Plants that machine engine blocks and other heavy iron castings lift them off a conveyor, turn them over and set them into fixtures, two shifts a day. At line speed the castings are too heavy for a fitter with a hoist. These plants need a floor-standing six-axis robot arm with its gripper, ready to work. Some cells leave the arm no room to turn, so it must also pass a part over its own shoulder.

We are a specialist robot builder and sell through dealers, who install and service the machine. We plan 400 a year at a middle price: cost counts, but after uptime. Our longest lathe takes 500 mm, and we have no machine for grinding gear flanks.

Each casting has two holes, 30 mm wide, 30 mm deep and 444 mm apart, in each of two opposite faces. The faces lie 233 ±1 mm apart.

| Need | Target or limit |
|---|---|
| Load at the tool face, gripper included | 400 kg, centre up to 255 mm in front of it |
| Heaviest casting | 300 kg |
| Reach, turning axis to wrist centre | 2.55 m in front; 1.4 m behind, over the shoulder |
| Turn about the foot | full circle; a quarter turn with full load in 2 s |
| Floor space of the fixed part | 1,350 x 1,100 mm |
| Mass, complete | 3,200 kg |
| Pull on any floor anchor | 20 kN |
| Loss of power or air | no axis drops, the casting stays held |
| Tool face | ISO 9409-1, 200 mm circle |
| Supply | 480 V drives in a separate cabinet, air at 6 bar |
| Electrics in the foot | IP65, among dust and coolant |
| Service | a dealer restores each axis' zero with hand tools |

## Design

## What the casting asks of the arm

The load weighs 400 x 9.81 = 3.92 kN. The tool face stands 250 mm from the wrist centre, so the load acts 505 mm from it. I estimate the moving links at 350 kg for the lower arm, 380 kg for elbow and forearm, and 170 kg for the wrist. At full stretch, load and links tip the foot with about 25 kNm. I double that for an emergency stop.

## Three choices that shape the machine

| Question | Option | At the brief's limits | Result |
|---|---|---|---|
| Who carries the leaning arm? | Motor alone | 85° of lean adds 950 x 9.81 x 1.07 + 350 x 9.81 x 0.53 = 11.8 kNm, more than the drive's whole 9.0 kNm | loses |
| | Counterweight, 0.7 m behind | 1,720 kg takes the machine past 4,200 kg | loses |
| | Spring balancer | 300 kg | chosen |
| Where is the elbow's motor? | At the shoulder, with a parallel link | the link reaches a dead point within half a turn | cannot go over the shoulder |
| | At the elbow | 250° of travel | chosen |
| What shuts the gripper? | Cylinder straight on the jaw | 7.3 kN at 0.54 N/mm² needs a 131 mm bore, and lets go without air | loses |
| | Knee lever past its centre | 63 mm bore | chosen |

## Balancing the lean

The rod's eye sits 152 mm from axis 2. With the arm upright it lies in line with the balancer's trunnions, so it gives no torque there. Leaning either way draws the rod out. At 85° it is out by 154 mm: 56 + 0.245 x 154 = 94 kN, on a lever of 0.151 m, gives 14.2 kNm. Three nested springs share this. The trunnion brackets stand behind the frame's walls, so the springs press them on. The M27 stud at the eye is preloaded to 170 kN, so 94 kN can't open its joint.

## Six drives

The continuous figure is the lower of motor (at 82% efficiency) and reducer.

| Axis | Ratio | Needed, kNm | Continuous / peak, kNm | Set by |
|---|---|---|---|---|
| 1 | 223 | acceleration only | 6.58 / 19.7 | motor |
| 2 | 305 | 9.8, estimated | 9.0 / 22.5 | reducer |
| 3 | 295 | 3.92 x 1.57 + 1.67 x 1.07 = 7.9, with elbow and forearm taken as balanced about the axis | 8.2 / 20.5 | reducer |
| 4 | 161 | 3.92 x 0.505 = 1.98, plus the tilting part's own weight | 2.32 / 5.8 | reducer |
| 5 | 159 | 1.98, plus the same | 2.2 / 5.5 | reducer |
| 6 | 105 | 0.82 carries 400 kg 209 mm off centre | 0.82 / 2.41 | motor |

Axis 2 falls short with the load's centre 255 mm out. With its centre at the tool face it needs an estimated 8.8 kNm. The axis must get a stronger reducer and motor, both with enough above 9.8 kNm to cover the error in the links' estimated masses; how far they widen shoulder and frame has to be worked out. Until then the controller limits how long the arm holds the worst pose, so that the mean torque on axis 2 stays within 9.0 kNm.

About axis 1, load and links have some 6,200 kg m². Reaching 75°/s takes 6,200 x 1.31 / 19,730 = 0.41 s. The bearing of reducer 1 takes the whole tipping moment, so its supplier must confirm the rating.

A rigid stop would cost axis 1 about 6° at each end. The stop pin therefore swings aside, and the full circle stays free.

## A forearm for a 500 mm lathe

The lower arm bows to the right. This puts reducer 3 beside it and keeps the forearm in the plane of axis 1.

Forearm and shaft together are over 900 mm long. I split them into a 459 mm casting and a 474 mm shaft, joined by twelve M12 screws on a 134 mm circle. With the load doubled, the joint bends with 12 kNm. The hardest-pulled screw gets 4 x 12 / (12 x 0.134) = 30 kN of its 70 kN preload. Behind its flange the shaft is 108 mm outside and 60 mm inside: 11.1 kNm / 112 cm³ = 99 MPa.

## A quiet mesh without ground flanks

Hardening distorts the last gears of axis 4, and we can't grind their flanks. They are cut with 0.2 mm of backlash and lapped as a pair. A sleeve bored 0.4 mm off centre carries the reducer's nose; turning it can take out 2 x 0.4 x tan 20° = 0.29 mm.

## Holding the casting

Four 28 mm spigots enter the holes, by 27 mm on the fixed side and by up to 29.5 mm on the sprung side. Each jaw opens by 53 mm, so they come clear. The jaw with fixed studs shuts first, as the datum. The other has collars on disc springs, which press with 4.1 to 7.3 kN and take up the castings' tolerance.

The sprung knee works hardest 16 mm before its centre: 2 x 4.8 x 16 / 113 = 1.4 kN, about 1.5 kN with friction. The cylinder gives 1.68 kN. As the friction is a guess, closing must be tested at the lowest air pressure; if the knee stalls, the cylinder needs a larger bore. The knee rests 3 mm past centre, so it stays shut without air.

Grip and a 330 kg casting, braked at 1 g, load each carriage with (7.3 + 6.5) kN x 43 mm / 2 = 297 Nm. It bears 880 Nm.

## Pieces, materials and processes

At 400 a year, patterns and core boxes for sand casting pay.

| Pieces | Material | Process and what it asks |
|---|---|---|
| Base, frame, arm and wrist housings, balancer castings | ductile iron | sand cast, machined; 4 mm stock, draft, cored rooms |
| Gear, oval and cable covers, cable cap | aluminium A356 | sand cast, faced |
| Forearm shaft, hub, discs, sleeves | steel C45 | turned |
| Trunnion and eye pins, idler axle | 42CrMo4 | turned, hardened, ground |
| Gears | 16MnCr5 | hobbed, case-hardened, bores ground |
| Balancer rod; its bushes | hardened shaft steel; phosphor bronze | ground bar, milled and tapped, as its 955 mm don't fit our lathe; turned |
| Springs | spring steel | coiled, ends ground, peened, preset |
| Floor plate, beam, crossbars, links, sheet covers | S235 | sawn, cut or milled; beam and crossbars welded |
| Jaw plates | aluminium 7075-T6 | milled |
| Gripper studs, collars and pins | 42CrMo4 | turned |
| Gaskets | NBR, silicone, foam | cut from sheet |

Motors with brakes and resolvers, reducers, bearings, seals, rails, cylinders and the valve block are bought.

## Cables through turning joints

The harness leaves the base's closed compartment cast in resin. It rises through hollow reducers 1 and 3 and runs on through the forearm, held on both sides of the stretches that twist along axes 1, 3 and 4. Axis 1 twists it by an estimated 460° a metre; the resolver cables bear 489°. That margin is too thin for an estimate: before release the clamps must move further apart, or a twisting test must prove the cables' life. The gripper's air and signals come by the cell's own lines.

## Building and servicing it

1. Build the frame with reducer 1 and its motor, and screw it to the base from below.
2. Pin the balancer into the lower arm while a jack holds its springs. Lower both in, then fit reducer 2 and the brackets.
3. Add elbow and forearm, then the wrist.
4. Lay the harness and close the covers.
5. Bolt the robot to its floor plate and fit the gripper.

Each axis has two reamed 6 mm holes, one on each link. On axes 1 to 3 a single pin passes through both at zero. On axes 4 to 6 the holes lie side by side, and a straightedge against a pin in each finds zero. Covers over the cable clamps come off with a hexagon key.

## Check against the brief

| Target | Verdict |
|---|---|
| 400 kg, 255 mm out | missed on axis 2 for continuous holding: 9.8 against 9.0 kNm; not shown on axes 3, 4 and 5, which have at most 0.3, 0.3 and 0.2 kNm to spare on estimated masses. Their sums must be redone with weighed links, and may call for stronger reducers; the other axes hold it by estimate |
| 300 kg casting | met by estimate: a gripper of 70 to 80 kg leaves at least 320 kg; it is to be weighed |
| Casting's holes and faces | met once the adjusting studs have set the jaws; the widest casting leaves 0.5 mm under the sprung side's spigots |
| Reach in front | met: 410 + 1,071 + 1,069 = 2,550 mm |
| Reach behind | met: 974 + 1,056 - 410 = 1,620 mm |
| Full circle; quarter turn | met; 90/75 + 0.41 = 1.6 s, to be tested |
| Floor space | met: 1,187 x 960 mm |
| Mass | 2,845 kg estimated, to be weighed |
| Anchor pull | 50 x 0.925 / 3.77 = 12 kN on the worst of 14; to be tested in an emergency stop |
| Loss of power or air | brake 2 holds 90 x 305 = 27 kNm, brake 3 as much, brakes 4 and 5 5.1 and brake 6 2.1, all over twice the need, and the knees stay locked; to be tested |
| Tool face | missed in part: circle, recess and dowel follow the standard, the twelve M12 threads are our own pattern. Turning disc and gripper adapter must take the standard's threads, and the hold of those screws has to be worked out |
| 480 V, 6 bar | met: six 480 V motors, fed from the cabinet; cylinders and valves for 6 bar |
| IP65 | to be tested |
| Zero with hand tools | met: one pin on axes 1 to 3, two pins and a straightedge on axes 4 to 6 |
| Two shifts a day, uptime | not shown: the lives of reducers, gears and balancer springs, which bear up to 860 MPa, have to be worked out from the cell's cycle |
| 400 a year, middle price | not costed; parts and machining hours have to be priced before release |

Two weak spots remain. Braking toward the sprung jaw can push a casting up to 2.5 mm against its springs, though the spigots keep it; a braking limit that the springs can bear has to be worked out and set in the controller. The resolvers sit on the motors, so they don't see the reducers wind up; the controller must correct for this, by the reducers' stiffness.

## Shoulder drive and tool face still fall short

The model that follows still has the 9.0 kNm drive on axis 2 and our own threads in the tool face. Both hold up its release: the stronger drive may change the shoulder's castings, and a tool made to the standard can't yet be bolted on.

design.py (build123d, millimetres) builds the pieces and their assembly, and ends with product, the parts list, where each made piece names the folder of its shop programs. Its other words: bodies: what moves as one, the first standing still; joins: how the copies of a body hold; joints: a tree, each at 0 in the pose drawn; stops: copies that meet at the end of a range; loops: pins that close a linkage; couples: gears, screws, belts and cables; springs: their two ends; order: each copy with the way it comes from, and how far; show: about six seconds of the product at work; stands: false if it is held, hung or bolted down; mounted: what a wall, door or bench holds; carries: the load of its use; yearly: how many are made in a year; spec: the ratings, loads, sizes and flows of such a product; drives: what moves each axis; tools: tool points with their payload; harnesses: wires and cables with their ends, holds and runs, cut to length; tolerances: datums, sizes and fits that matter, by piece. Part 1 of 6:

FILE: design.py
"""Six-axis handling robot, 400 kg at 2.55 m, with a spring balancer and a knee-lever beam gripper."""

import math
from collections import namedtuple
from functools import cache

from build123d import *


# ---------------------------------------------------------------- kinds of feature
# "way" is the side that a feature is open to, "level" its place along that axis.
# Points across an axis are (y, z) for x, (x, z) for y and (x, y) for z.
Holes = namedtuple("Holes", "way level points d depth kind sink frame", defaults=("clear", None, Location()))
Seat = namedtuple("Seat", "way level at d height cored fit", defaults=(0, False))
Pad = namedtuple("Pad", "way level at size height")
Motor = namedtuple("Motor", "side length corner circle screw pilot shaft shaft_length collar plug")
Reducer = namedtuple("Reducer", "length body flange flange_from flange_to carrier proud case_points case_screw out_points out_screw")
Gear = namedtuple("Gear", "module teeth width bore thinned", defaults=(0.08,))  # teeth are thinned by this share of the module
Ring = namedtuple("Ring", "bore d width")


def polar(radius, angle, at=(0, 0)):
    return at[0] + radius * math.cos(math.radians(angle)), at[1] + radius * math.sin(math.radians(angle))


def bolt_circle(d, count, start=0.0, at=(0, 0), skip=()):
    return tuple(polar(d / 2, start + 360 * k / count, at) for k in range(count) if k not in skip)


def grid(us, vs):
    return tuple((u, v) for u in us for v in vs)


def moved(points, at=(0, 0), angle=0):
    return tuple(polar(math.hypot(u, v), math.degrees(math.atan2(v, u)) + angle, at) for u, v in points)


# ---------------------------------------------------------------- shop standards
STOCK = 4  # on machined faces of castings
DRAFT = 1.5
PRESS, LIGHT_PRESS = 0.03, 0.012
PLAY, SLIDE = 0.06, 0.02
LEAD_IN, EDGE_BREAK = 1, 0.3
PITCH = {3: 0.5, 4: 0.7, 5: 0.8, 6: 1, 8: 1.25, 10: 1.5, 12: 1.75, 14: 1.5, 16: 2, 20: 2.5, 24: 3, 27: 2}  # coarse, but for the oil plugs' M14 and the balancer's M27
CLEAR = {3: 3.4, 4: 4.5, 5: 5.5, 6: 6.6, 8: 9, 10: 11, 12: 13.5, 16: 17.5, 20: 22, 24: 25}
HEAD = {3: 5.5, 4: 7, 5: 8.5, 6: 10, 8: 13, 10: 16, 12: 18, 16: 24, 20: 30, 24: 36}  # ISO 4762
HEX_KEY = {3: 2.5, 4: 3, 5: 4, 6: 5, 8: 6, 10: 8, 12: 10, 16: 14, 20: 17, 24: 19}
KEY = {19: (6, 2.8), 28: (8, 3.3), 55: (16, 4.3)}  # DIN 6885: shaft, width, depth in the hub
DRILL_POINT = 118
GAUGE_PIN = 6  # each axis has two reamed holes for it, one on each link, which line up at zero

# ---------------------------------------------------------------- skeleton and pose
SHOULDER = (410, 780)
LOWER_ARM = 1075
ELBOW_OFFSET = 165
FOREARM = 1056
FLANGE = 250
AXIS_2, AXIS_3, AXIS_5 = 53.7, 7.9, -56.5  # from the calibration pose
RANGES = {1: (-180, 180), 2: (-65, 85), 3: (-180, 70), 4: (-300, 300), 5: (-100, 100), 6: (-360, 360)}
PAYLOAD = 400  # gripper included, with its centre up to 255 from the turning disc

# ---------------------------------------------------------------- motors, reducers, gears, bearings
# Motors and reducers are bought to the robot maker's own mounting sizes.
MOTOR_FLANGE = 16
MOTOR_PILOT = 8
MOTOR_BOX = 38  # connection box at the rear
MAIN_MOTOR = Motor(180, 340, 28, 200, 12, 66, 28, 60, 39, 28)
WRIST_MOTOR = Motor(150, 232, 28, 165, 10, 110, 28, 60, 46, 21)
TOOL_MOTOR = Motor(112, 200, 16, 130, 8, 80, 19, 40, 12, 21)
SOCKET_GAP = 8

MAIN_CASE_POINTS = bolt_circle(399, 24, skip=(0,))
MAIN_OUT_POINTS = bolt_circle(250, 18, skip=(0,))
HOLLOW_REDUCER = Reducer(133, 368, 430, 76, 133, 320, 8, MAIN_CASE_POINTS, 12, MAIN_OUT_POINTS, 16)
SHOULDER_REDUCER = HOLLOW_REDUCER._replace(case_points=bolt_circle(399, 24), out_points=bolt_circle(250, 18), carrier=296)
TILT_REDUCER = Reducer(92, 184, 228, 67, 92, 160, 6, bolt_circle(206, 12, 15), 10, bolt_circle(124, 14), 12)
TOOL_REDUCER = Reducer(100, 180, 226, 6, 47, 160, 6, bolt_circle(203, 16), 8, bolt_circle(96, 12), 10)
REDUCER_SPIGOT = Ring(300, 316, 6)
REDUCER_SLEEVE = Ring(116, 164, 8)  # hollow input, and how far it stands out
PILOT_DEPTH, PILOT_STOCK, PILOT_RELIEF = 6, 3, 216  # a carrier bears only on the ring round its screws
OIL_PLUG = 14  # DIN 908
WHEEL_POINTS = bolt_circle(145, 8)
CABLE_TUBE = Ring(100, 110, 198)
CHAMBER = 45  # depth of the gear chamber behind a hollow reducer
DECK = 80  # from a hollow reducer to its motor
PRIMARY = dict(side=153, face=16, length=72, nose=Ring(64, 100, 24), shoulder=26)
PRIMARY_POINTS = grid([-65, 65], [-36, 36]) + grid([-36, 36], [-65, 65])  # M12 at 70 kN each: their friction holds 6800 Nm at axis 4
PRIMARY_DOWEL = (WRIST_MOTOR.circle / 2, 135)  # radius and direction
ECCENTRIC, ECCENTRICITY = Ring(PRIMARY["nose"].d + PLAY, 122, 18 + PRIMARY["face"]), 0.4  # the sleeve that sets the mesh of axis 4
REDUCER_DRAIN = Holes("+x", HOLLOW_REDUCER.body / 2, ((0, 26),), OIL_PLUG, (HOLLOW_REDUCER.body - HOLLOW_REDUCER.carrier) / 2 + 1, "tap through", (22, 5))
BASE_RATIO, SHOULDER_RATIO, ELBOW_RATIO, PRIMARY_RATIO, TILT_RATIO, TOOL_RATIO = 43, 305, 57, 59, 47, 105

MAIN_PINION = Gear(2.5, 22, 32, MAIN_MOTOR.shaft)
CENTRE_WHEEL = Gear(2.5, 114, 30, 126)
# The last stage of axis 4 is cut with 0.2 of backlash, for the quench, and drawn so. The eccentric sleeve can take 0.29 out of it:
# set to 0.03 at the tightest place, the mesh has 0.1 at the widest, two to three minutes of arc at the forearm.
FOREARM_PINION = Gear(5, 22, 48, 55, 0.02)
FOREARM_WHEEL = Gear(5, 60, 45, 170, 0.02)
WHEEL_HUB, HUB_FLANGE, HUB_POINTS = Ring(90, 116, 55), (250, 20, 43), bolt_circle(220, 14)  # the flange: diameter, from, to
SHAFT_SPLINE = Gear(2, 47, 33, 0, 0.015)  # involute, centred on the flanks with 0.03 of play; shaft and hub are not hardened; 28 MPa at peak torque
WRIST_PINION = Gear(2, 26, 22, WRIST_MOTOR.shaft)
WRIST_IDLER = Gear(2, 79, 22, 52)
WRIST_WHEEL = Gear(2, 88, 22, 28)
WHEEL_WEB = 16


def centres(a, b):
    return a.module * (a.teeth + b.teeth) / 2


def tip_d(gear):
    return gear.module * (gear.teeth + 2)


MAIN_CENTRES = centres(MAIN_PINION, CENTRE_WHEEL)
PINION_ROOM, PINION_LIP = 72, 7  # the lip keeps the O-ring's bore whole
END_WASHER, LARGE_END_WASHER = Ring(CLEAR[8], 35, 3), Ring(CLEAR[8], 66, 3)
SUPPORT_BEARING = Ring(70, 125, 38)  # BS2-2214-2RS
EYE_BEARING = Ring(50, 110, 45)  # BS2-2310-2RS
TRUNNION_BEARING, TRUNNION_BALL = Ring(50, 75, 28), Ring(50, 66, 35)  # GE 50 UK-2RS, and its inner ring
NOSE_BEARING = Ring(160, 220, 38)  # 32932
TAIL_BEARING = Ring(100, 150, 32)  # 32020
IDLER_BEARING = Ring(25, 52, 18)  # 4205
IDLER_CLIP, CLIP_GROOVE, IDLER_HUB = Ring(45.5, 53.5, 0.8), 1, Ring(52, 70, 28)  # light single-turn retaining ring for a 52 bore
TILT_BEARING = Ring(90, 125, 18)  # 61918
TUBE_SEAL = Ring(110, 130, 12)
NOSE_SEAL = Ring(190, 220, 15)
TAIL_SEAL = Ring(80, 100, 10)
LOCK_NUT = Ring(85, 110, 16)  # KM17
O_RING, O_RING_GROOVE = 2, (2.5, 1.55)  # cord; width and depth
GASKET, GASKET_GAP = 1.5, 1.2
FACE_O_RINGS = dict(Inner=100, Outer=148)  # in the carrier of axis 5, on both sides of its screws
DAMPER, LARGE_DAMPER = Ring(8, 40, 30), Ring(12, 63, 50)  # stud and buffer: in the wrist, and on axes 2 and 3
DAMPER_POST, OVERRUN = (94, 80), 1  # section of a large one's post; degrees beyond the range

# Cable clamps by the bundle that they grip
TRUNK, ARM_BUNDLE, FRAME_BUNDLE, WRIST_BUNDLE, HOSE_BUNDLE = 32, 25, 20, 16, 12
CLAMP_SIZES = {12: (20, 37, 27), 16: (26, 42, 33), 20: (33, 50, 36), 25: (33, 50, 36)}  # DIN 3015-1: screw centres, width, height
CLAMP_LENGTH = 30


def clamp_points(bundle, at=(0, 0), angle=0):
    return bolt_circle(CLAMP_SIZES[bundle][0], 2, angle - 90, at)


def clamp_height(bundle):
    return CLAMP_SIZES[bundle][2]


def zero_mark(way, level, at, depth=8, kind="ream", frame=Location()):
    return Holes(way, level, (at,), GAUGE_PIN, depth, kind, None, frame)


def motor_points(motor, at=(0, 0)):
    return bolt_circle(motor.circle, 4, 45, at)


def sunk(screw, depth=None):
    """A counterbore for a socket head."""
    return HEAD[screw] + (2 if screw > 6 else 1), depth or screw + 1


# ---------------------------------------------------------------- floor plate and base; z = 0 is the top of the plate
PLATE_X, PLATE_WIDTH, PLATE_THICK, PLATE_CORNER = (-535, 475), 960, 50, 50
ANCHORS = tuple((x, s * y) for x, y in ((-450, 450), (-300, 450), (-90, 450), (175, 450), (355, 410), (400, 275), (445, 92)) for s in (-1, 1))
JACKS = tuple((x, s * y) for x, y in ((-180, 435), (320, 340)) for s in (-1, 1))
FOOT_RADIUS, FOOT_TOP, FOOT_SECTOR, FOOT_RADII = 394, 80, (30, 68), (345, 430)
FOOT_ANGLES = tuple(tuple(sorted(turn + side * a for a in FOOT_SECTOR)) for turn in (0, 180) for side in (-1, 1))
FOOT_FACETS, FOOT_BEVEL = (*((FOOT_RADII[1] + 1, a) for a in range(-16, 17, 8)), (408, 22), (FOOT_RADII[0], 15), (FOOT_RADII[0], -15), (408, -22)), 9
SOLE, FOOT_SEAT = -1.5, (72, 300)  # level and size of the seats milled in the plate
FOOT_BOLTS = tuple((sx * x, sy * y) for x, y in (polar(FOOT_RADIUS, 37.5), polar(FOOT_RADIUS, 62)) for sx in (-1, 1) for sy in (-1, 1))
FOOT_GUIDES = tuple((sx * x, sy * y) for x, y in [polar(FOOT_RADIUS, 52.5)] for sx in (1, -1) for sy in (-1, 1))
GUIDE_POSITION = 0.07  # the zone that each pin's hole lies in
BASE_RADIUS, BASE_HALF, BASE_REAR, BASE_RIM, BASE_WALL = 412, 397, -712, 8, 22
BASE_ROOF = ((220, 133), (382, 100), (416, 78))
HOOD = ((0, -674, -347, 400), (186, BASE_REAR, -407, 400), (215, -708, -432, 374))  # z, rear, front, half width
HOOD_BEVEL = 28
SPINE = ((-440, -140), (-375, -80), (-240, -80), (-240, 80), (-375, 80), (-440, 140))
SPINE_TOP = 205
COLLAR = ((0, 105), (212, 105), (221, 125), (220, 175), (203, 175), (202, 211), (0, 211))
BASE_SEAT = 147
CABLE_BORE = 130
BULKHEAD_X, PANEL_Z, PANEL_SIZE, PANEL_WINDOW, SHEET = -660, 102, (680, 164), (620, 124), 3
PANEL_POINTS = moved(grid([-325, -110, 110, 325], [-73, 73]), (0, PANEL_Z))
FOAM, FOAM_GAP = 6, 4  # the panel's gasket
CROSS_WALL, COMPARTMENT_FLOOR = (-410, -392), 22  # these shut boards and terminals in
ENTRY_AT, ENTRY_SIZE, ENTRY_HOLE, ENTRY_POINTS = (0, 55), (96, 60), 44, grid([-38, 38], [0])  # the trunk's way through the cross wall
POTTING = Ring(TRUNK, 42, CLAMP_LENGTH - 3)
SYNC_PAD, SYNC_LEVEL = (142, 272), 170
STOP_RADIUS, STOP_ANGLE = 270, 60  # of the sync post; the frame's stop pin hangs opposite
SYNC = Rot(0, 0, STOP_ANGLE) * Pos(STOP_RADIUS, 0, SYNC_LEVEL)
SYNC_FOOT, SYNC_POST, SYNC_POINTS = (66, 100, 34), (66, 30, 70), grid([-17, 17], [-33, 33])
SYNC_SEAT, SYNC_MARK = (76, 110), (20, 0)

PLATE_HOLES = dict(
    anchors=Holes("+z", 0, ANCHORS, 22, PLATE_THICK),
    jacks=Holes("+z", 0, JACKS, 16, PLATE_THICK, "tap through"),
    bolts=Holes("+z", SOLE, FOOT_BOLTS, 24, PLATE_THICK + SOLE, "tap through"),
    guides=Holes("+z", SOLE, FOOT_GUIDES[:2], 20 - PRESS, 30, "ream"),
)
BASE_PILOT = Seat("+z", BASE_SEAT, (0, 0), HOLLOW_REDUCER.carrier + PLAY, PILOT_DEPTH, PILOT_RELIEF, True)
BASE_HOLES = dict(
    bolts=Holes("+z", FOOT_TOP, FOOT_BOLTS, CLEAR[24], FOOT_TOP - SOLE, sink=sunk(24, 26)),
    guides=Holes("+z", FOOT_TOP, FOOT_GUIDES, 20 + PRESS, FOOT_TOP - SOLE, "ream through"),
    reducer=Holes("-z", 105, moved(MAIN_OUT_POINTS, angle=180), CLEAR[16], BASE_SEAT - 105, sink=sunk(16, 6)),
    panel=Holes("-x", BULKHEAD_X, PANEL_POINTS, 6, 12, "tap"),
    entry=Holes("-x", CROSS_WALL[0], moved(ENTRY_POINTS, ENTRY_AT), 6, 11.5, "tap"),
    earth=Holes("-x", CROSS_WALL[0], ((-100, 75),), 6, 10, "tap"),
    sync=Holes("+z", 0, SYNC_POINTS, 16, 31, "tap", None, SYNC),
)

# Connector panel, its sockets and boards, as (y, z) from its middle
POWER_SOCKET, POWER_CUTOUT, POWER_POINTS = (0, -30), (104, 36), grid([-65, 65], [-16, 16])
POWER_PINS, EARTH_PINS = grid([7 * k - 35 for k in range(12)], [-8, 8]), grid([-46], [-10, 0, 10])
SIGNAL_SOCKET, SIGNAL_CUTOUT, SIGNAL_POINTS = (35, 34), 20, grid([-12, 12], [-12, 12])
EARTH_STUD, EARTH_WASHER = (-60, 30), Ring(6.4, 11, 0.7)
SCREEN_BAR, SCREEN_SIZE, SCREEN_FOOT, SCREEN_POINTS, SCREEN_PINS = (10, 2), (92, 10, 14), 7, grid([-40, 40], [0]), grid(range(-24, 25, 8), [0])
BOARD_THICK = 1.6
MEASURING_BOARD, MEASURING_SIZE, MEASURING_POINTS = (205, 0), (160, 100), grid([-74, 0, 74], [-44, 44])
CELL_AT, CELL_PEGS = (40, 34), grid([-8.45, 8.45], [0])
BRAKE_BOARD, BRAKE_SIZE, BRAKE_POINTS = (-205, 0), (140, 80), grid([-64, 0, 64], [-34, 34])
BRAKE_BUTTONS = grid(range(-54, 55, 18), [22])  # one for each axis, and one that enables them
GUARD_AT, GUARD_SIZE, GUARD_POINTS, BUTTON_HOLE = (BRAKE_BOARD[0], BRAKE_BUTTONS[0][1]), (138, 38), grid([-54, -18, 18, 54], [-13, 13]), 14
STANDOFF, STANDOFF_D = 10, 4.2

# ---------------------------------------------------------------- frame
FRAME_SEAT = BASE_SEAT + HOLLOW_REDUCER.length
FRAME_DECK = FRAME_SEAT + DECK
SKIRT = Ring(436, 460, 65)
HUB_LUGS = 24
MOTOR_1 = (0, MAIN_CENTRES)
BOWL_Y = -65
BOWL = ((0, 372), (300, 372), (415, 398), (532, 498), (585, 552), (646, 655), (800, 1000), (0, 1000))
RIGHT_WALL, RIGHT_EAR, LEFT_TAIL, LEFT_WALL, LEFT_DISC = (-460, -412), (-425, -355), (-24, 24), (31, 75), (15, 97)
LEFT_DISC_D, FEED_BRIDGE = 580, 70  # the bridge feeds the ring round reducer 2 from a riser on the disc
WALL_END, EAR_RADIUS, BOSS_D, BOSS_Y = -269, 122, 136, -466
WALL_TOP = ((WALL_END, 757), (-230, 763), (-100, 772), (26, 786), (155, 812), (250, 838), (350, 878))
WALL_HEEL = ((-169, 360), (-169, 453), (-175, 493), (-200, 510), (-233, 518), (WALL_END, 524))
TONGUE = ((240, 819), (308, 828), (380, 800), (380, 740), (240, 665))
TROUGH_FLOOR = ((-300, 425), (100, 425), (345, 452), (370, 473), (800, 473))
STOP_LUG, STOP_LUG_Z = ((-215, -230), (-150, -285), (-54, -285), (-54, -200), (-150, -150), (-175, -140)), (246, 315)
STOP = Rot(0, 0, STOP_ANGLE + 180) * Pos(STOP_RADIUS, 0, 296)  # the pivot of the stop pin, x outward
STOP_PIN_D, STOP_PIN_ENDS, STOP_PIVOT, STOP_SWING = 24, (-82, 14), 12, 35
STOP_HEAD, STOP_POCKET, STOP_DOWEL = 27, 34, (-36, 80)  # the cast cheeks stand 3.5 clear of the head; start and length of the dowel
STOP_BOSS, STOP_GAP = 24, STOP_HEAD + 1  # the head runs between two bosses, which are milled
STOP_SLOT_Z = tuple(STOP.position.Z + side * (STOP_BOSS / 2 + 2) for side in (-1, 1))
STOP_BLOCK = ((224, 310), (191, 204), -44)  # of axis 2, on the left disc: radii, angles, y
ZERO_2, ZERO_3 = polar(258, 104), polar(233, 240)
REDUCER_2_Y = 4
FLANGE_2_Y = REDUCER_2_Y + SHOULDER_REDUCER.flange_from
MOTOR_PLATE, PLATE_SPIGOT = Ring(MAIN_MOTOR.pilot, 340, 25), 5.5
MOTOR_PLATE_POINTS = bolt_circle(318, 8, 22.5)
SUPPORT_D = 80
FLOOR_CLAMP, SHELF_CLAMP, FRAME_CLAMP_Z = ((175, -70), -15), ((225, 150), 40), 445  # place, direction
BALANCER_Y, TRUNNION = -218, (-381, 646)
BRACKET_THICK, BRACKET_NOSE, BRACKET_FOOT, BRACKET_HALF, BRACKET_SCREWS = 48, 75, 23, 111, 93
BRACKET_YS = (sum(RIGHT_WALL) / 2, sum(LEFT_TAIL) / 2)


def hollow_seats(way, level, motor_at):
    """What a housing needs behind a hollow reducer: flange face, spigot bore, seal seat and motor bore."""
    return dict(
        flange=Seat(way, level, (0, 0), HOLLOW_REDUCER.flange + 2, STOCK, REDUCER_SPIGOT.d - 2 * STOCK),
        spigot=Seat(way, level + 8, (0, 0), REDUCER_SPIGOT.d + PLAY, 8, REDUCER_SPIGOT.d - 2 * STOCK, True),
        seal=Seat(way, level + CHAMBER + TUBE_SEAL.width, (0, 0), TUBE_SEAL.d, TUBE_SEAL.width, CABLE_TUBE.d + 8, True),
        motor=Seat("+" + way[1], level + CHAMBER - 1, motor_at, MAIN_MOTOR.pilot + PLAY, DECK - CHAMBER - 1, MAIN_MOTOR.pilot - 2 * STOCK),
    )


FRAME_CUTS = dict(
    **hollow_seats("-z", FRAME_SEAT, MOTOR_1),
    disc=Seat("+y", FLANGE_2_Y, SHOULDER, SHOULDER_REDUCER.flange + 4, LEFT_DISC[1] - FLANGE_2_Y, SHOULDER_REDUCER.body - 2 * STOCK),
    bore=Seat("+y", 44, SHOULDER, SHOULDER_REDUCER.body + PLAY, FLANGE_2_Y - 44, SHOULDER_REDUCER.body - 2 * STOCK, True),
    boss=Seat("-y", BOSS_Y, SHOULDER, BOSS_D + 4, STOCK, SUPPORT_D - 2 * STOCK),
    support=Seat("-y", BOSS_Y + 76, SHOULDER, SUPPORT_D, 76, SUPPORT_D - 2 * STOCK, True),
    **{f"wall end {k + 1}": Pad("-x", WALL_END, (y, 640), (70, 260), STOCK) for k, y in enumerate(BRACKET_YS)},
)
FRAME_HOLES = dict(
    reducer_1=Holes("-z", FRAME_SEAT, moved(MAIN_CASE_POINTS, angle=90), 12, 25, "tap"),
    motor=Holes("+z", FRAME_DECK + STOCK, motor_points(MAIN_MOTOR, MOTOR_1), 12, 23 + STOCK, "tap", (46, STOCK)),
    reducer_2=Holes("+y", FLANGE_2_Y, moved(SHOULDER_REDUCER.case_points, SHOULDER), 12, 26, "tap"),
    brackets=Holes("-x", WALL_END, grid(BRACKET_YS, [TRUNNION[1] - BRACKET_SCREWS, TRUNNION[1] + BRACKET_SCREWS]), 16, 32, "tap"),
    floor_clamp=Holes("+z", FRAME_CLAMP_Z, clamp_points(ARM_BUNDLE, *FLOOR_CLAMP), 6, 14, "tap"),
    shelf_clamp=Holes("+z", FRAME_CLAMP_Z, clamp_points(FRAME_BUNDLE, *SHELF_CLAMP), 6, 14, "tap"),
    oil=Holes("+z", FRAME_DECK - 2, ((-70, -100),), OIL_PLUG, DECK - CHAMBER - 2, "tap through", (28, 2)),
    stop=Holes("+x", 52, ((0, 0),), STOP_PIVOT - PRESS, 52 - STOP_DOWEL[0], "ream", None, STOP),
    zero_1=zero_mark("+z", 120, SYNC_MARK, 44, "ream through", SYNC),
    zero_2=zero_mark("+y", 55, moved((ZERO_2,), SHOULDER)[0], 55 - LEFT_DISC[0], "ream through"),
)

# ---------------------------------------------------------------- balancer; x along the rod from the trunnions
BALANCER = Ring(312, 344, 632)
BALANCER_FRONT, BALANCER_FLATS, BALANCER_FLANGE = 110, 372, 40
BALANCER_REAR = BALANCER_FRONT - BALANCER.width
BALANCER_POINTS = bolt_circle(362, 8, 22.5)
COVER_STEPS = ((160, 27, 44), (97, 44, 55), (62, 55, 85), (52, 85, 105))  # radius, from, to
END_HOLE, END_PLATE_D, END_POINTS = 150, 220, bolt_circle(190, 6)
TRUNNION_ROOT = Ring(0, 80, 30)
TRUNNION_SHOULDER = 193
ROD_D, ROD_LENGTH = 80, 955
ROD_FLATS, EYE_STUD = (70, 30), (27, 100)  # across and long; thread and length
GUIDE_BUSH, WIPER = Ring(ROD_D + 0.18, 90, 38), Ring(ROD_D, 90, 7)  # a bush closes by 0.06 as it is pressed in
PISTON_D, PISTON_THICK = 306, 34
EYE_D, EYE_WIDTH, EYE_NECK = 190, 64, 140
EYE_PIN = (-150, -25)  # on the lower arm; upright, it lies on the line from the trunnions to axis 2
# Together 245 N/mm: 56 kN with the arm upright and 94 kN at full lean, with the gaps of EN 13906 left between the coils.
# None can buckle between its seats, as each is under 5.2 mean diameters long when free.
# All are tempered to 46 HRC, shot-peened and preset; at full lean they bear 860, 860 and 740 MPa, corrected for their curvature.
SPRINGS = dict(outer=(36, 300, 7.5, 810), middle=(27, 218, 11, 815), inner=(20, 154, 13.5, 690))  # wire, outside, active coils, free length
SPRING_STEP = 5  # piston and cover are stepped, and so centre each spring
ROD_SEAT = 2 * SPRING_STEP

BALANCER_CUTS = dict(
    front=Seat("+x", BALANCER_FRONT, (0, 0), 410, STOCK + 1, BALANCER.bore),
    pilot=Seat("+x", BALANCER_FRONT - 8, (0, 0), BALANCER.bore + 8 + PLAY, 8, BALANCER.bore, True),
    rear=Seat("-x", BALANCER_REAR + 8, (0, 0), END_PLATE_D + 2, 8, END_HOLE),
    **{f"{side} shoulder": Seat(way, sign * TRUNNION_SHOULDER, (0, 0), 124, STOCK) for side, way, sign in (("right", "-y", -1), ("left", "+y", 1))},
    **{f"{side} trunnion": Seat(way, sign * (TRUNNION_SHOULDER - TRUNNION_ROOT.width), (0, 0), TRUNNION_ROOT.d, TRUNNION_ROOT.width, 0, True) for side, way, sign in (("right", "-y", -1), ("left", "+y", 1))},
)
BALANCER_HOLES = dict(
    cover=Holes("+x", BALANCER_FRONT, BALANCER_POINTS, 16, 28, "tap"),
    end=Holes("-x", BALANCER_REAR + 8, END_POINTS, 12, 16, "tap through"),  # also for the jack that holds the springs while the eye is pinned
)
COVER_SPIGOT = Ring(0, BALANCER.bore + 8 - 0.3, 7)
SPRING_SEATS = {name: Seat("-z", k * SPRING_STEP - COVER_SPIGOT.width, (0, 0), SPRINGS[name][1] + 3, SPRING_STEP, ROD_D + 3) for k, name in enumerate(SPRINGS) if k}
BUSH_SEAT = Seat("-z", 92, (0, 0), GUIDE_BUSH.d, 92 - SPRING_SEATS["inner"].level, ROD_D + 3, True)
WIPER_SEAT = Seat("+z", COVER_STEPS[-1][2] - WIPER.width, (0, 0), WIPER.d, WIPER.width, ROD_D + 3, True)
GREASE_THREAD = Holes("-y", 6 - COVER_STEPS[1][0], ((0, 49.5),), 6, 9, "tap")  # underneath, to the room between the bushes
GREASE_WAY = GREASE_THREAD._replace(d=5, depth=47, kind="clear")
COVER_HOLES = Holes("+z", 27, BALANCER_POINTS, CLEAR[16], 27, sink=sunk(16, 11))
BRACKET_HOLES = Holes("-x", 12, grid([-BRACKET_SCREWS, BRACKET_SCREWS], [-BRACKET_THICK / 2]), CLEAR[16], WALL_END - TRUNNION[0] - 12, sink=sunk(16, 28))
ROD_HOLES = dict(
    piston=Holes("-z", 0, ((0, 0),), 24, 72, "tap"),
    eye=Holes("+z", ROD_LENGTH, ((0, 0),), EYE_STUD[0], EYE_STUD[1] / 2 + 4, "tap"),
    lock=Holes("+x", ROD_FLATS[0] / 2, ((0, ROD_LENGTH - 18),), 8, ROD_FLATS[0] / 2 - 12, "tap through"),
)
EYE_HOLE = Holes("-x", -EYE_NECK, ((0, 0),), EYE_STUD[0], EYE_STUD[1] / 2 + 4, "tap")
EYE_LOCK = Holes("-z", -EYE_WIDTH / 2, ((25 - EYE_NECK, 0),), 8, EYE_WIDTH / 2 - 12, "tap through")

# ---------------------------------------------------------------- lower arm; z from axis 2 to axis 3
# z, outer face: half width and y, widest line: y, front and rear, inner face: y
ARM_ROOT = ((35, 150, -345, -275, 240, 170, -20), (85, 151, -345, -275, 246, 170, -20))
ARM_THROAT = (ARM_ROOT[-1], (170, 136, -356, -262, 232, 160, -28), (250, 120, -385, -252, 213, 150, -60))
ARM_BOW = (ARM_THROAT[-1], (375, 126, -444, -292, 214, 155, -144), (500, 130, -486, -348, 222, 170, -227), (625, 134, -512, -394, 230, 186, -297), (750, 139, -520, -420, 237, 200, -335))
ARM_NECK = (ARM_BOW[-1], (890, 150, -520, -434, 244, 224, -335))
ARM_HEAD = (ARM_NECK[-1], (1060, 215, -480, -440, 246, 240, -366), (1280, 215, -480, -440, 246, 240, -366))
ARM_WALL = 22
HUB_D, HUB_Y = 436, (-45, REDUCER_2_Y + PILOT_DEPTH)
RIGHT_LEG, MIDDLE_LEG, LUG_RADIUS = (-345, -255), (-181, -140), 72
PIN_Y, PIN_HEAD, PIN_BOSS = (-286, MIDDLE_LEG[1] - 12), 55, Ring(0, 64, 18)  # the eye pin, its larger end, and the boss that its screw draws it to
PIN_SHANK, PIN_BEVEL = EYE_BEARING.bore - SLIDE, 1  # slides through the bearing (g6), and is pressed into both legs
HEAD_RADIUS, HEAD_WIDEST, HEAD_TIP, RECESS_D, LID_Y = 232, 1020, 190, 348, -387
HEAD_BEVEL = ((-520, 890), (-462, LOWER_ARM), (-378, LOWER_ARM + HEAD_TIP + 2))
REDUCER_3_Y = -332
HEAD_FLOOR = -367
LID_POINTS = bolt_circle(318, 4, 45, (0, LOWER_ARM))
SIDE_FIXINGS = ((787, -531), (474, -487))  # z, y
FIXING_SPACING = 150
DAMPER_POSTS = (  # of axes 3 and 2: the plane of contact, the post's side of it, the damper's radius and y, the post's ends
    *((Pos(0, 0, LOWER_ARM) * Rot(0, angle, 0), side, (250, -237), (-365, -206)) for angle, side in ((RANGES[3][1] - 19, -1), (RANGES[3][0] - 38, 1))),
    *((Rot(0, -(face + end + side * OVERRUN), 0), side, (260, -20), (-52, HUB_Y[1])) for face, end, side in zip(STOP_BLOCK[1], RANGES[2], (-1, 1))),
)
HATCH = Pos(0, -152, 405) * Rot(33.5, 0, 0)  # on the inner face
HATCH_WINDOW, HATCH_SIZE, HATCH_POINTS, BRIDGE_DEPTH = (150, 130), (200, 180), grid([-86, 86], [-76, 76]), 95

ARM_CUTS = dict(
    hub_pilot=Seat("+y", REDUCER_2_Y, (0, 0), SHOULDER_REDUCER.carrier + PLAY, PILOT_DEPTH, PILOT_RELIEF, True),
    head_pilot=Seat("+y", REDUCER_3_Y, (0, LOWER_ARM), HOLLOW_REDUCER.carrier + PLAY, PILOT_DEPTH, PILOT_RELIEF, True),
    bearing=Seat("-y", RIGHT_LEG[0] + SUPPORT_BEARING.width + 4, (0, 0), SUPPORT_BEARING.d - PRESS, SUPPORT_BEARING.width + 4, 108, True),
    pin=Seat("-y", PIN_Y[1], EYE_PIN, PIN_SHANK - PRESS, PIN_Y[1] - PIN_Y[0], EYE_BEARING.bore - 2 * STOCK),
    pin_head=Seat("-y", RIGHT_LEG[1] + 1, EYE_PIN, PIN_HEAD, RIGHT_LEG[1] + 1 - PIN_Y[0], PIN_HEAD - 4),
)
ARM_HOLES = dict(
    reducer_2=Holes("+y", REDUCER_2_Y, SHOULDER_REDUCER.out_points, 16, 30, "tap"),
    reducer_3=Holes("-y", HEAD_FLOOR, moved(MAIN_OUT_POINTS, (0, LOWER_ARM), -90), CLEAR[16], REDUCER_3_Y - HEAD_FLOOR, sink=sunk(16, 4)),
    lid=Holes("-y", LID_Y, LID_POINTS, 5, 12, "tap"),
    pin=Holes("-y", PIN_Y[1] + 3, (EYE_PIN,), 16, MIDDLE_LEG[1] + PIN_BOSS.width - PIN_Y[1] - 3, "tap through"),
    hatch=Holes("+y", 0, HATCH_POINTS, 6, 12, "tap", None, HATCH),
    clamp=Holes("+y", -BRIDGE_DEPTH, clamp_points(ARM_BUNDLE, angle=90), 6, 14, "tap", None, HATCH),
    earth=Holes("+y", -BRIDGE_DEPTH, ((55, 0),), 6, 14, "tap", None, HATCH),
    **{f"damper {k + 1}": Holes("+z" if side < 0 else "-z", side * LARGE_DAMPER.width, (at,), LARGE_DAMPER.bore, 20, "tap", None, post) for k, (post, side, at, _) in enumerate(DAMPER_POSTS)},
    zero_2=zero_mark("+y", DAMPER_POSTS[2][3][1], ZERO_2),
    zero_3=zero_mark("+y", DAMPER_POSTS[1][3][1], moved((ZERO_3,), (0, LOWER_ARM))[0]),
    **{f"fixing {k + 1}": Holes("-y", y, grid([-FIXING_SPACING / 2, FIXING_SPACING / 2], [z]), 12, 14, "tap") for k, (z, y) in enumerate(SIDE_FIXINGS)},
)

# ---------------------------------------------------------------- elbow housing and forearm; x along axis 4, from axis 3
ELBOW_SEAT = REDUCER_3_Y + HOLLOW_REDUCER.length
ELBOW_DECK = ELBOW_SEAT + DECK
ELBOW_D, TUBE_D, NOSE = 486, 244, Ring(0, 250, 45)
MOTOR_3 = (0, -MAIN_CENTRES)
AXIS_4 = (0, ELBOW_OFFSET)
MOTOR_4 = (200, ELBOW_OFFSET + 45)
MESH_4 = math.degrees(math.atan2(MOTOR_4[1] - AXIS_4[1], MOTOR_4[0]))
ECCENTRIC_AT = polar(ECCENTRICITY, MESH_4 - 90, MOTOR_4)
CASE_X, CASE_FLOOR, CASE_RADIUS, CASE_END, NOSE_X = (-262, -167), -185, 194, 180, 260
PLINTH = Pad("+x", CASE_X[1] + PRIMARY["face"], MOTOR_4, (PRIMARY["side"],) * 2, STOCK)  # the seat of reducer 4
PLINTH_GAP = 44  # in its left side, where a tommy bar reaches the eccentric sleeve
GEAR_COVER_RADIUS, GEAR_COVER_END, GEAR_COVER_THICK = 181, 166, 21
GEAR_COVER_POINTS = (*(polar(171, a, AXIS_4) for a in range(80, 291, 42)), *(polar(194, a, AXIS_4) for a in (-22, 48)), *moved(grid([62], [-62, 62]), MOTOR_4))
CAP = ((0, 0), (121, 0), (119, 67), (75, 98), (0, 98))
CAP_WALL, CAP_ENTRY, CAP_CLAMP = 6, -48, (152, 34)  # direction of the cable's way in; radius and height of its clamp
CAP_POINTS = bolt_circle(208, 3, 60)
TOP_PADS, TOP_PAD_SIZE, TOP_PAD_Z = (-59, 122), 104, ELBOW_OFFSET + 130
TOP_FRAMES, TOP_BARS = ((-146, -7), (66, 196)), (-136, 186)
ELBOW_CLAMP_Y = 60
ELBOW_CLAMP_Z = clamp_height(ARM_BUNDLE) / 2
NOSE_BEARING_X = 205
SHAFT_JOINT, SHAFT_FLANGE, SHAFT_POINTS = 185, Ring(60, 158, 25), bolt_circle(134, 12)
FOREARM_END, WRIST_FLANGE, WRIST_POINTS = 644, Ring(150, 228, 32), bolt_circle(204, 16, 11.25)
WRIST_DOWEL = ((0, 102),)
FOREARM_SKIN = ((101, 262), (89, 405), (88, 525), (86, 587), (89, 590), (89, FOREARM_END - WRIST_FLANGE.width - STOCK))
FLANGE_BACK = Ring(182, WRIST_FLANGE.d + 2 * STOCK, 6)  # turned, for the screws' heads
WINDOW_LEVEL, WINDOW_AT, WINDOW_SIZE = 90, (0, 539), (52, 98)  # in the forearm's left side, over the wrist's cable clamp
WINDOW_COVER, WINDOW_POINTS = (86, 118), grid([-36, 36], [-45, 45])

ELBOW_CUTS = dict(
    **hollow_seats("-y", ELBOW_SEAT, MOTOR_3),
    case=Pad("-x", CASE_X[0], (50, ELBOW_OFFSET), (510, 410), STOCK),
    tail=Seat("-x", CASE_FLOOR + TAIL_BEARING.width, AXIS_4, TAIL_BEARING.d - PRESS, TAIL_BEARING.width, 136, True),
    plinth=PLINTH,
    primary=Seat("-x", PLINTH.level + 1, ECCENTRIC_AT, ECCENTRIC.d + PLAY, PLINTH.level + 1 - CASE_FLOOR, ECCENTRIC.d - 2 * STOCK, True),
    nose_face=Seat("+x", NOSE_X, AXIS_4, NOSE.d + 30, STOCK, 206),
    nose=Seat("+x", NOSE_BEARING_X, AXIS_4, NOSE_BEARING.d - PRESS, NOSE_X - NOSE_BEARING_X, 206, True),
)
ELBOW_HOLES = dict(
    reducer=Holes("-y", ELBOW_SEAT, moved(MAIN_CASE_POINTS, angle=-90), 12, 25, "tap"),
    motor_3=Holes("+y", ELBOW_DECK + STOCK, motor_points(MAIN_MOTOR, MOTOR_3), 12, 23 + STOCK, "tap", (40, STOCK)),
    reducer_4=Holes("+x", PLINTH.level, moved(PRIMARY_POINTS, MOTOR_4), 12, 20, "tap"),
    dowel=Holes("+x", PLINTH.level, moved([polar(*PRIMARY_DOWEL)], MOTOR_4, -90), 10 - PRESS, 15, "ream"),
    cover=Holes("-x", CASE_X[0], GEAR_COVER_POINTS, 6, 14, "tap"),
    clamp=Holes("-z", ELBOW_CLAMP_Z, clamp_points(ARM_BUNDLE, (0, ELBOW_CLAMP_Y), 90), 6, 14, "tap"),
    pads=Holes("+z", TOP_PAD_Z + 3, grid(TOP_BARS, [-48, 48]), 12, 14, "tap"),
    oil_3=Holes("+y", ELBOW_DECK - 2, ((120, -30),), OIL_PLUG, DECK - CHAMBER - 2, "tap through", (28, 2)),
    eccentric=Holes("+y", MOTOR_4[0] + CASE_END / 2, ((CASE_FLOOR + 9.5, ECCENTRIC_AT[1]),), 6, (CASE_END - ECCENTRIC.d) / 2 + 1, "tap through"),
    zero_3=zero_mark("+y", ELBOW_DECK - 2, ZERO_3, DECK + STOCK - 2, "ream through")._replace(sink=(12, 38)),
    zero_4=zero_mark("-z", ELBOW_OFFSET - NOSE.d / 2, (NOSE_X - 10, 0)),
)
GEAR_COVER_X, GEAR_COVER_FACE = CASE_X[0] - GEAR_COVER_THICK, CASE_X[0] - GASKET_GAP
GEAR_COVER_CUTS = dict(
    face=Pad("+x", GEAR_COVER_FACE, (50, ELBOW_OFFSET), (490, 390), STOCK),
    seal=Seat("+x", CASE_X[0] - 14, AXIS_4, TAIL_SEAL.d, 14 - GASKET_GAP, 86, True),
)
GEAR_COVER_HOLES = dict(
    rim=Holes("-x", GEAR_COVER_X, GEAR_COVER_POINTS, CLEAR[6], GEAR_COVER_THICK, sink=sunk(6)),
    cap=Holes("-x", GEAR_COVER_X, moved(CAP_POINTS, AXIS_4, CAP_ENTRY), 6, 13, "tap"),
    clamp=Holes("-x", GEAR_COVER_X - CAP_CLAMP[1], clamp_points(WRIST_BUNDLE, polar(CAP_CLAMP[0], CAP_ENTRY, AXIS_4), CAP_ENTRY), 6, 14, "tap"),
    oil=Holes("-x", GEAR_COVER_X, (MOTOR_4, polar(145, 270, AXIS_4)), OIL_PLUG, GEAR_COVER_THICK, "tap through", (28, 5)),  # filler at the oil's level, and drain
)
CAP_HOLES = Holes("+z", 84, CAP_POINTS, CLEAR[6], 84, sink=sunk(6, 24))

# ---------------------------------------------------------------- wrist; from the wrist centre
WRIST_REAR = FOREARM_END - FOREARM
IDLER = (-centres(WRIST_IDLER, WRIST_WHEEL), 0)
MOTOR_5 = (IDLER[0] - centres(WRIST_PINION, WRIST_IDLER), 0)
OVAL, LEFT_OVAL = ((*MOTOR_5, 137), (42, 0, 130)), ((*MOTOR_5, 121), (10, 0, 108))  # two circles each
RIGHT_CHEEK, LEFT_CHEEK, FORK_ROOT = (-165, -123), (123, 160), -180
OVAL_POINTS = {
    (rear, front): (*(polar(rear[2] - inset, a, rear) for a in (100, 150, 210, 260)), *bolt_circle(rear[2] + front[2] - 2 * inset, 2, 90, ((rear[0] + front[0]) / 2, 0)), *(polar(front[2] - inset, a, front) for a in (-70, 0, 70)))
    for (rear, front), inset in ((OVAL, 20), (LEFT_OVAL, 10))
}
OVAL_COVER_HEIGHT, CABLE_COVER_HEIGHT, DOME_WALL, DOME_BAND, DOME_DISC = 82, 60, 6, 12, 184
MOTOR_5_Y, GEARS_5_Y, REDUCER_5_Y = -138, -184, -88
FLANGE_5_Y = REDUCER_5_Y - TILT_REDUCER.flange_from  # leaves 6 of iron between the blind holes and the cheek's cast face
SLEEVE_SEAT, SLEEVE_FLANGE, SLEEVE_POINTS = 143, Ring(76, 140, 8), bolt_circle(120, 6, 30)
TILT_LEFT, TILT_FRONT, TILT_NOSE, TILT_FLATS, TILT_BARREL = 119, 183, Ring(0, 264, 53), 240, 208
DISC = Ring(125, 230, 24)  # circle, recess and dowel have the sizes of ISO 9409-1-200; the twelve threads are the maker's own pattern
DISC_RECESS, DISC_PILOT = 6, 4
TOOL_POINTS, TOOL_DOWEL = bolt_circle(200, 12, 15), ((0, 100),)
REDUCER_6_X = FLANGE - DISC.width + DISC_PILOT
WRIST_CLAMP_X = -480

WRIST_CUTS = dict(
    right=Pad("-y", RIGHT_CHEEK[0], (-118, 0), (600, 300), STOCK),
    flange=Seat("-y", FLANGE_5_Y, (0, 0), TILT_REDUCER.flange + 2, FLANGE_5_Y - RIGHT_CHEEK[0], TILT_REDUCER.body - 2 * STOCK),
    bore=Seat("-y", RIGHT_CHEEK[1] + 1, (0, 0), TILT_REDUCER.body + PLAY, RIGHT_CHEEK[1] + 1 - FLANGE_5_Y, TILT_REDUCER.body - 2 * STOCK, True),
    motor=Seat("-y", MOTOR_5_Y, MOTOR_5, WRIST_MOTOR.pilot + PLAY, MOTOR_5_Y - RIGHT_CHEEK[0], WRIST_MOTOR.pilot - 2 * STOCK, True),
    left=Pad("+y", LEFT_CHEEK[1], (-118, 0), (600, 300), STOCK),
    sleeve_face=Seat("+y", SLEEVE_SEAT, (0, 0), SLEEVE_FLANGE.d + 2, STOCK, 88),
    sleeve=Seat("+y", LEFT_CHEEK[0] - 1, (0, 0), 98 + PLAY, SLEEVE_SEAT - LEFT_CHEEK[0] + 1, 88, True),
)
WRIST_HOLES = dict(
    forearm=Holes("-x", WRIST_REAR, WRIST_POINTS, 12, 21, "tap"),
    dowel=Holes("-x", WRIST_REAR, WRIST_DOWEL, 10 - PRESS, 15, "ream"),
    reducer=Holes("-y", FLANGE_5_Y, TILT_REDUCER.case_points, 10, 19, "tap"),
    motor=Holes("+y", MOTOR_5_Y + STOCK, motor_points(WRIST_MOTOR, MOTOR_5), 10, 17 + STOCK, "tap", (36, STOCK)),
    idler=Holes("-y", RIGHT_CHEEK[0], (IDLER,), 25, 26, "ream"),
    right_cover=Holes("-y", RIGHT_CHEEK[0], OVAL_POINTS[OVAL], 6, 13, "tap"),
    left_cover=Holes("+y", LEFT_CHEEK[1], OVAL_POINTS[LEFT_OVAL], 6, 13, "tap"),
    sleeve=Holes("+y", SLEEVE_SEAT, SLEEVE_POINTS, 6, 14, "tap"),
    clamp=Holes("+y", -clamp_height(WRIST_BUNDLE) / 2, clamp_points(WRIST_BUNDLE, (WRIST_CLAMP_X, 0)), 6, 14, "tap through"),
    dampers=Holes("+x", FORK_ROOT, grid([0], [-84, 84]), 8, 11, "tap"),
    zero_5=zero_mark("-z", -109, (0, LEFT_CHEEK[0] + 10)),
    dress=Holes("-z", -WRIST_FLANGE.d / 2, grid([WRIST_REAR + 12, WRIST_REAR + 30], [0]), 8, 12, "tap"),  # for the bracket of the cell's dress pack
    oil=Holes("+y", RIGHT_CHEEK[1], ((139, 42), (120, -72)), OIL_PLUG, RIGHT_CHEEK[1] - RIGHT_CHEEK[0], "tap through", (30, 5)),
)
DOME_HOLES = {outline: Holes("+z", 64, OVAL_POINTS[outline], CLEAR[6], 64, sink=(d, 50)) for outline, d in ((OVAL, 11), (LEFT_OVAL, 22))}
TILT_CUTS = dict(
    front=Seat("+x", TILT_FRONT, (0, 0), TILT_NOSE.d + 4, STOCK, TOOL_REDUCER.body - 2 * STOCK),
    bore=Seat("+x", TILT_FRONT - 24, (0, 0), TOOL_REDUCER.body + PLAY, 24, TOOL_REDUCER.body - 2 * STOCK, True),
    pilot=Seat("-y", REDUCER_5_Y, (0, 0), TILT_REDUCER.carrier + PLAY, 4, 80, True),
    bearing=Seat("+y", TILT_LEFT - TILT_BEARING.width, (0, 0), TILT_BEARING.d - PRESS, TILT_BEARING.width, 114, True),
)
TILT_HOLES = dict(
    reducer_6=Holes("+x", TILT_FRONT, TOOL_REDUCER.case_points, 8, 15, "tap"),
    reducer_5=Holes("-y", REDUCER_5_Y, TILT_REDUCER.out_points, 12, 24, "tap through"),
    zero_5=zero_mark("-z", -TILT_BARREL / 2, (0, TILT_LEFT - 10)),
    zero_6=zero_mark("-z", -TILT_NOSE.d / 2, (TILT_FRONT - 10, 0)),
)
DISC_HOLES = dict(
    reducer=Holes("+z", -DISC_RECESS, TOOL_REDUCER.out_points, CLEAR[10], DISC.width - DISC_RECESS - DISC_PILOT, sink=sunk(10, 6)),
    tool=Holes("+z", 0, TOOL_POINTS, 12, DISC.width, "tap through"),
    dowel=Holes("+z", 0, TOOL_DOWEL, 12 - PRESS, 15, "ream"),
    zero_6=zero_mark("-y", 2 - DISC.d / 2, (0, 7 - DISC.width)),
)

# ---------------------------------------------------------------- gripper; x out of the flange, z along the beam
ADAPTER_THICK, ADAPTER_NECK = 14, 86
BEAM_X, BEAM_WIDTH, BEAM_LENGTH, BEAM_WALL, TUBE_CORNER = (72, 152), 100, 1140, 6, 7
FACE_X, FACE_WIDTH, FACE_Z = 164, 150, (105, 572)
RAIL_Y, RAIL_Z, RAIL_SIZE, RAIL_POINTS = 52, 230, (20, 220, 20), grid([0], range(-90, 91, 30))  # size 20 roller rail
# Grip, work and 1 g of braking pitch each carriage with 300 Nm; the long roller type bears 880.
CARRIAGE_SIZE, CARRIAGE_POINTS, CARRIAGE_Z = (44, 106, 30), grid([-16, 16], [-25, 25]), 19
LINK_X, LINK, LINK_WIDTH, LINK_THICK, LINK_GAP = 212, 113, 36, 8, 59
PIVOT_Z, PIN_D = 514, 16
LINK_BUSH = Ring(PIN_D, 18, 15)  # ISO 3547, lined with PTFE
PIN_FLAT, KEEPER_SCREW, KEEPER_RADIUS = 8.5, 24, 9  # a keeper stands against the flat of a long pin's head, so that the pin turns in its bushes
KNEES = (-10, -72)  # the knees of the upper and the lower clamp, from the beam's middle
KNEE_SHUT, KNEE_OPEN = 3, -73
POST_D, POST_LENGTH = 20, 86
POST = (KNEE_SHUT + (LINK_WIDTH + POST_D) / 2, PIVOT_Z - LINK)
GUARD_POST = (POST[0] + 5, POST[1] - 40)
BAR, BAR_LENGTH, BAR_WALL, BAR_X, BAR_Z = 50, 500, 5, 230, 210
JAW_WIDTH, JAW_Z, JAW_STEP, JAW_NOTCH = 210, (-30, 62), (26, 214), (40, 2, 8.5)
JAW_X = FACE_X + CARRIAGE_SIZE[2]
JAW_STUDS = dict(Upper=85, Lower=135)
BAR_POINTS = grid([-92, 92], [-11, 11])
NUT_BAR = (BAR_LENGTH, 35, 10)  # inside the crossbar
STUD_Y, STUD_PAD = 222, (56, 50, 15)
STUD = ((0, 0), (28, 0), (28, 23), (25, 26), (14, 28), (14, 41), (8, 55), (0, 55))
# The jaw with the fixed studs shuts first, as the datum. The sprung jaw shuts second: whichever way the work weighs, its knee meets only
# the force of its own springs, and asks 1530 N of the cylinder at most.
# The collars of the lower studs give 3 mm on disc springs, so the jaws hold 4.1 to 7.3 kN on work that is up to 1.4 over or under size
DISC_STACK, COLLAR_TRAVEL = Ring(22.4, 45, 15.5), 3  # six DIN 2093 B 45 in series, 18.3 when free
FORK, FORK_REACH, FORK_SLOT = 32, 64, 16  # ISO 8140, M16

CYLINDER_PIVOT, CYLINDER_SIDE, CYLINDER_BODY, CYLINDER_BORE, CYLINDER_ROD = (-342, 420), 78, (28, 192), 63, 20
CYLINDER_PORTS = (44, 176)
CYLINDER_ARM_Y, CYLINDER_ARM_WIDTH, GRIPPER_PLATE = (-382, -51), 90, 12
ARM_POINTS = moved(grid([-63], [-30, 0, 30]), (0, CYLINDER_PIVOT[1]))
CYLINDER_BLOCK_POINTS = grid([-29], [-18, 18])
PIVOT_BLOCK_POINTS, PIVOT_DOWEL = grid([-13, 13], [40]), ((0, 49),)
VALVE_AT, VALVE_SIZE, VALVE_POINTS = (88, 0), (44, 130, 36), grid([0], [-55, 55])  # on the beam's left side

FACE_HOLES = dict(
    rails=Holes("+z", GRIPPER_PLATE, moved(RAIL_POINTS, (-RAIL_Y, RAIL_Z)) + moved(RAIL_POINTS, (RAIL_Y, RAIL_Z)), 5, GRIPPER_PLATE, "tap through"),
    block=Holes("+z", GRIPPER_PLATE, moved(PIVOT_BLOCK_POINTS, (0, PIVOT_Z)), 12, GRIPPER_PLATE, "tap through"),
    post=Holes("+z", GRIPPER_PLATE, (POST, GUARD_POST), 12, GRIPPER_PLATE, "tap through"),
    arm=Holes("+z", GRIPPER_PLATE, ARM_POINTS, 8, GRIPPER_PLATE, "tap through"),
    dowel=Holes("+z", GRIPPER_PLATE, moved(PIVOT_DOWEL, (0, PIVOT_Z)), 8 - PRESS, GRIPPER_PLATE, "ream through"),
)
DEEP_POINTS = FACE_HOLES["block"].points + FACE_HOLES["post"].points  # tapped on through the beam's wall
DEEP_HOLES = Holes("+x", BEAM_X[1], DEEP_POINTS + moved(DEEP_POINTS, angle=180), 12, BEAM_WALL, "tap through")
CYLINDER_ARM_HOLES = Holes("-z", 0, ARM_POINTS + moved(CYLINDER_BLOCK_POINTS, CYLINDER_PIVOT), CLEAR[8], GRIPPER_PLATE)
JAW_THICK = BAR_X - JAW_X
JAW_HOLES = dict(
    carriages=Holes("+z", JAW_THICK, moved(CARRIAGE_POINTS, (-RAIL_Y, CARRIAGE_Z)) + moved(CARRIAGE_POINTS, (RAIL_Y, CARRIAGE_Z)), CLEAR[5], JAW_THICK, sink=sunk(5, 22)),
    bar=Holes("-z", 0, BAR_POINTS, CLEAR[8], JAW_THICK),
    corners=Holes("+z", JAW_STEP[1] - JAW_X, grid([-88, 88], [40]), 8, JAW_STEP[1] - JAW_X, "tap through"),
    stud=Holes("-y", JAW_Z[0], ((0, LINK_X - JAW_X),), 16, JAW_NOTCH[1] - JAW_Z[0], "tap through"),
)
BAR_HOLES = dict(
    jaw=Holes("-z", 0, BAR_POINTS, CLEAR[8], BAR_WALL),
    studs=Holes("-y", -BAR / 2, grid([-STUD_Y, STUD_Y], [BAR / 2]), CLEAR[16], BAR_WALL),
)
NUT_BAR_HOLES = Holes("-z", 0, BAR_POINTS, 8, NUT_BAR[2], "tap through")
BEAM_HOLES = Holes("+y", BEAM_WIDTH / 2, moved(VALVE_POINTS, VALVE_AT), 5, BEAM_WALL, "tap through")
BOSS_SEAT, BOSS_THREAD, BOSS_STUD = Holes("-y", -BEAM_WIDTH / 2, ((105, 448),), 6, BEAM_WALL, "tap through"), Holes("-z", 0, ((0, 0),), 6, 14, "tap"), (6, 20)  # the boss' fixing
HOSE_HOLES = {f"{side} {name}": Holes("-x", BEAM_X[0], clamp_points(HOSE_BUNDLE, (18, sign * z), 90), 6, BEAM_WALL, "tap through") for side, sign in (("upper", 1), ("lower", -1)) for name, z in (("near", 160), ("far", 320))}
ADAPTER_HOLES = dict(
    tool=Holes("+z", ADAPTER_THICK, TOOL_POINTS, CLEAR[12], ADAPTER_THICK),
    dowel=Holes("+z", ADAPTER_THICK, TOOL_DOWEL, 12 + PRESS, ADAPTER_THICK, "ream through"),
)
BLOCK_TOP = LINK_X + LINK_GAP / 2 - 0.5 - FACE_X
PIVOT_BLOCK_HOLES = dict(
    screws=Holes("+z", BLOCK_TOP, PIVOT_BLOCK_POINTS, CLEAR[12], BLOCK_TOP, sink=sunk(12, 15)),
    pin=Holes("+z", BLOCK_TOP, ((0, 0),), LINK_BUSH.d, LINK_GAP - 1, "ream through"),
)
PIVOT_DOWEL_HOLE = Holes("-z", 0, PIVOT_DOWEL, 8 + PRESS, 14, "ream")
TONGUE_THICK, TONGUE_WIDTH, TONGUE_END = 15, 30, 16
CYLINDER_BLOCK_HOLES = dict(
    screws=Holes("-z", 0, CYLINDER_BLOCK_POINTS, 8, 16, "tap"),
    pin=Holes("+z", LINK_X - BEAM_X[1] + TONGUE_THICK / 2, ((0, 0),), PIN_D, TONGUE_THICK, "ream through"),
)


# ================================================================ features
CUT, KEEP = Mode.SUBTRACT, Mode.INTERSECT
ACROSS = {"x": Plane.YZ, "y": Plane.XZ, "z": Plane.XY}


def spot(way, level, at=(0, 0)):
    u, v = at
    return Vector({"x": (level, u, v), "y": (u, level, v), "z": (u, v, level)}[way[-1]])


def toward(way):
    return spot(way, -1 if way[0] == "-" else 1)


def stand(way, level, at=(0, 0), angle=0):
    """The place of a piece whose z points that way, and whose x lies at that angle across it."""
    return Plane(spot(way, level, at), spot(way, 0, polar(1, angle)), toward(way)).location


def across(axis, level):
    return ACROSS[axis].offset(-level if axis == "y" else level)


def shape(points, corner=0):
    with BuildSketch(mode=Mode.PRIVATE) as sketch:
        area = sum(a[0] * b[1] - a[1] * b[0] for a, b in zip(points, (*points[1:], points[0])))
        Polygon(*(points if area > 0 else points[::-1]), align=None)
        if corner:
            fillet(sketch.vertices(), corner)
    return sketch.sketch


def span(us, vs, corner=0):
    return shape(((us[0], vs[0]), (us[1], vs[0]), (us[1], vs[1]), (us[0], vs[1])), corner)


def oblong(size, at=(0, 0), corner=0, angle=0):
    w, h = size[0] / 2, size[1] / 2
    return shape(moved(((-w, -h), (w, -h), (w, h), (-w, h)), at, angle), corner)


def octagon(side, corner, at=(0, 0)):
    a, b = side / 2, side / 2 - corner
    return shape(moved(((a, -b), (a, b), (b, a), (-b, a), (-a, b), (-a, -b), (-b, -a), (b, -a)), at))


def discs(d, points=((0, 0),)):
    with BuildSketch(mode=Mode.PRIVATE) as sketch:
        with Locations(*points):
            Circle(d / 2)
    return sketch.sketch


def belt(*circles):
    """The outline that a belt takes round circles (x, y, radius), given anticlockwise."""
    pairs = list(zip(circles, (*circles[1:], circles[0])))
    normals = [math.degrees(math.atan2(b[1] - a[1], b[0] - a[0]) - math.acos((a[2] - b[2]) / math.dist(a[:2], b[:2]))) for a, b in pairs]
    with BuildSketch(mode=Mode.PRIVATE) as sketch:
        with BuildLine():
            for (a, b), first, second in zip(pairs, normals, (*normals[1:], normals[0])):
                Line(polar(a[2], first, a), polar(b[2], first, b))
                ThreePointArc(*(polar(b[2], first + (second - first) % 360 * k / 2, b) for k in range(3)))
        make_face()
    return sketch.sketch


def sector(radii, angles):
    with BuildSketch(mode=Mode.PRIVATE) as sketch:
        with BuildLine():
            rim = ThreePointArc(*(polar(radii[1], a) for a in (angles[0], sum(angles) / 2, angles[1])))
            Polyline(rim @ 1, polar(radii[0], angles[1] - 4), polar(radii[0], angles[0] + 4), rim @ 0)
        make_face()
    return sketch.sketch


def prism(axis, sketch, start, end, mode=Mode.ADD, taper=0, frame=Location()):
    """Extrudes a sketch along an axis, from one level to another."""
    direction = (frame * Pos(spot(axis, end - start))).position - frame.position
    return extrude(frame * (across(axis, start) * sketch), abs(end - start), dir=direction.normalized(), taper=taper, mode=mode)


def drum(axis, d, start, end, at=(0, 0), mode=Mode.ADD):
    return prism(axis, discs(d, (at,)), start, end, mode)


def turned(profile, axis="z", at=(0, 0), mode=Mode.ADD):
    """Revolves a profile of (radius, level) about an axis."""
    place = stand("+" + axis, 0, at)
    return revolve(place * (Plane.XZ * shape(profile)), Axis(place.position, toward("+" + axis)), mode=mode)
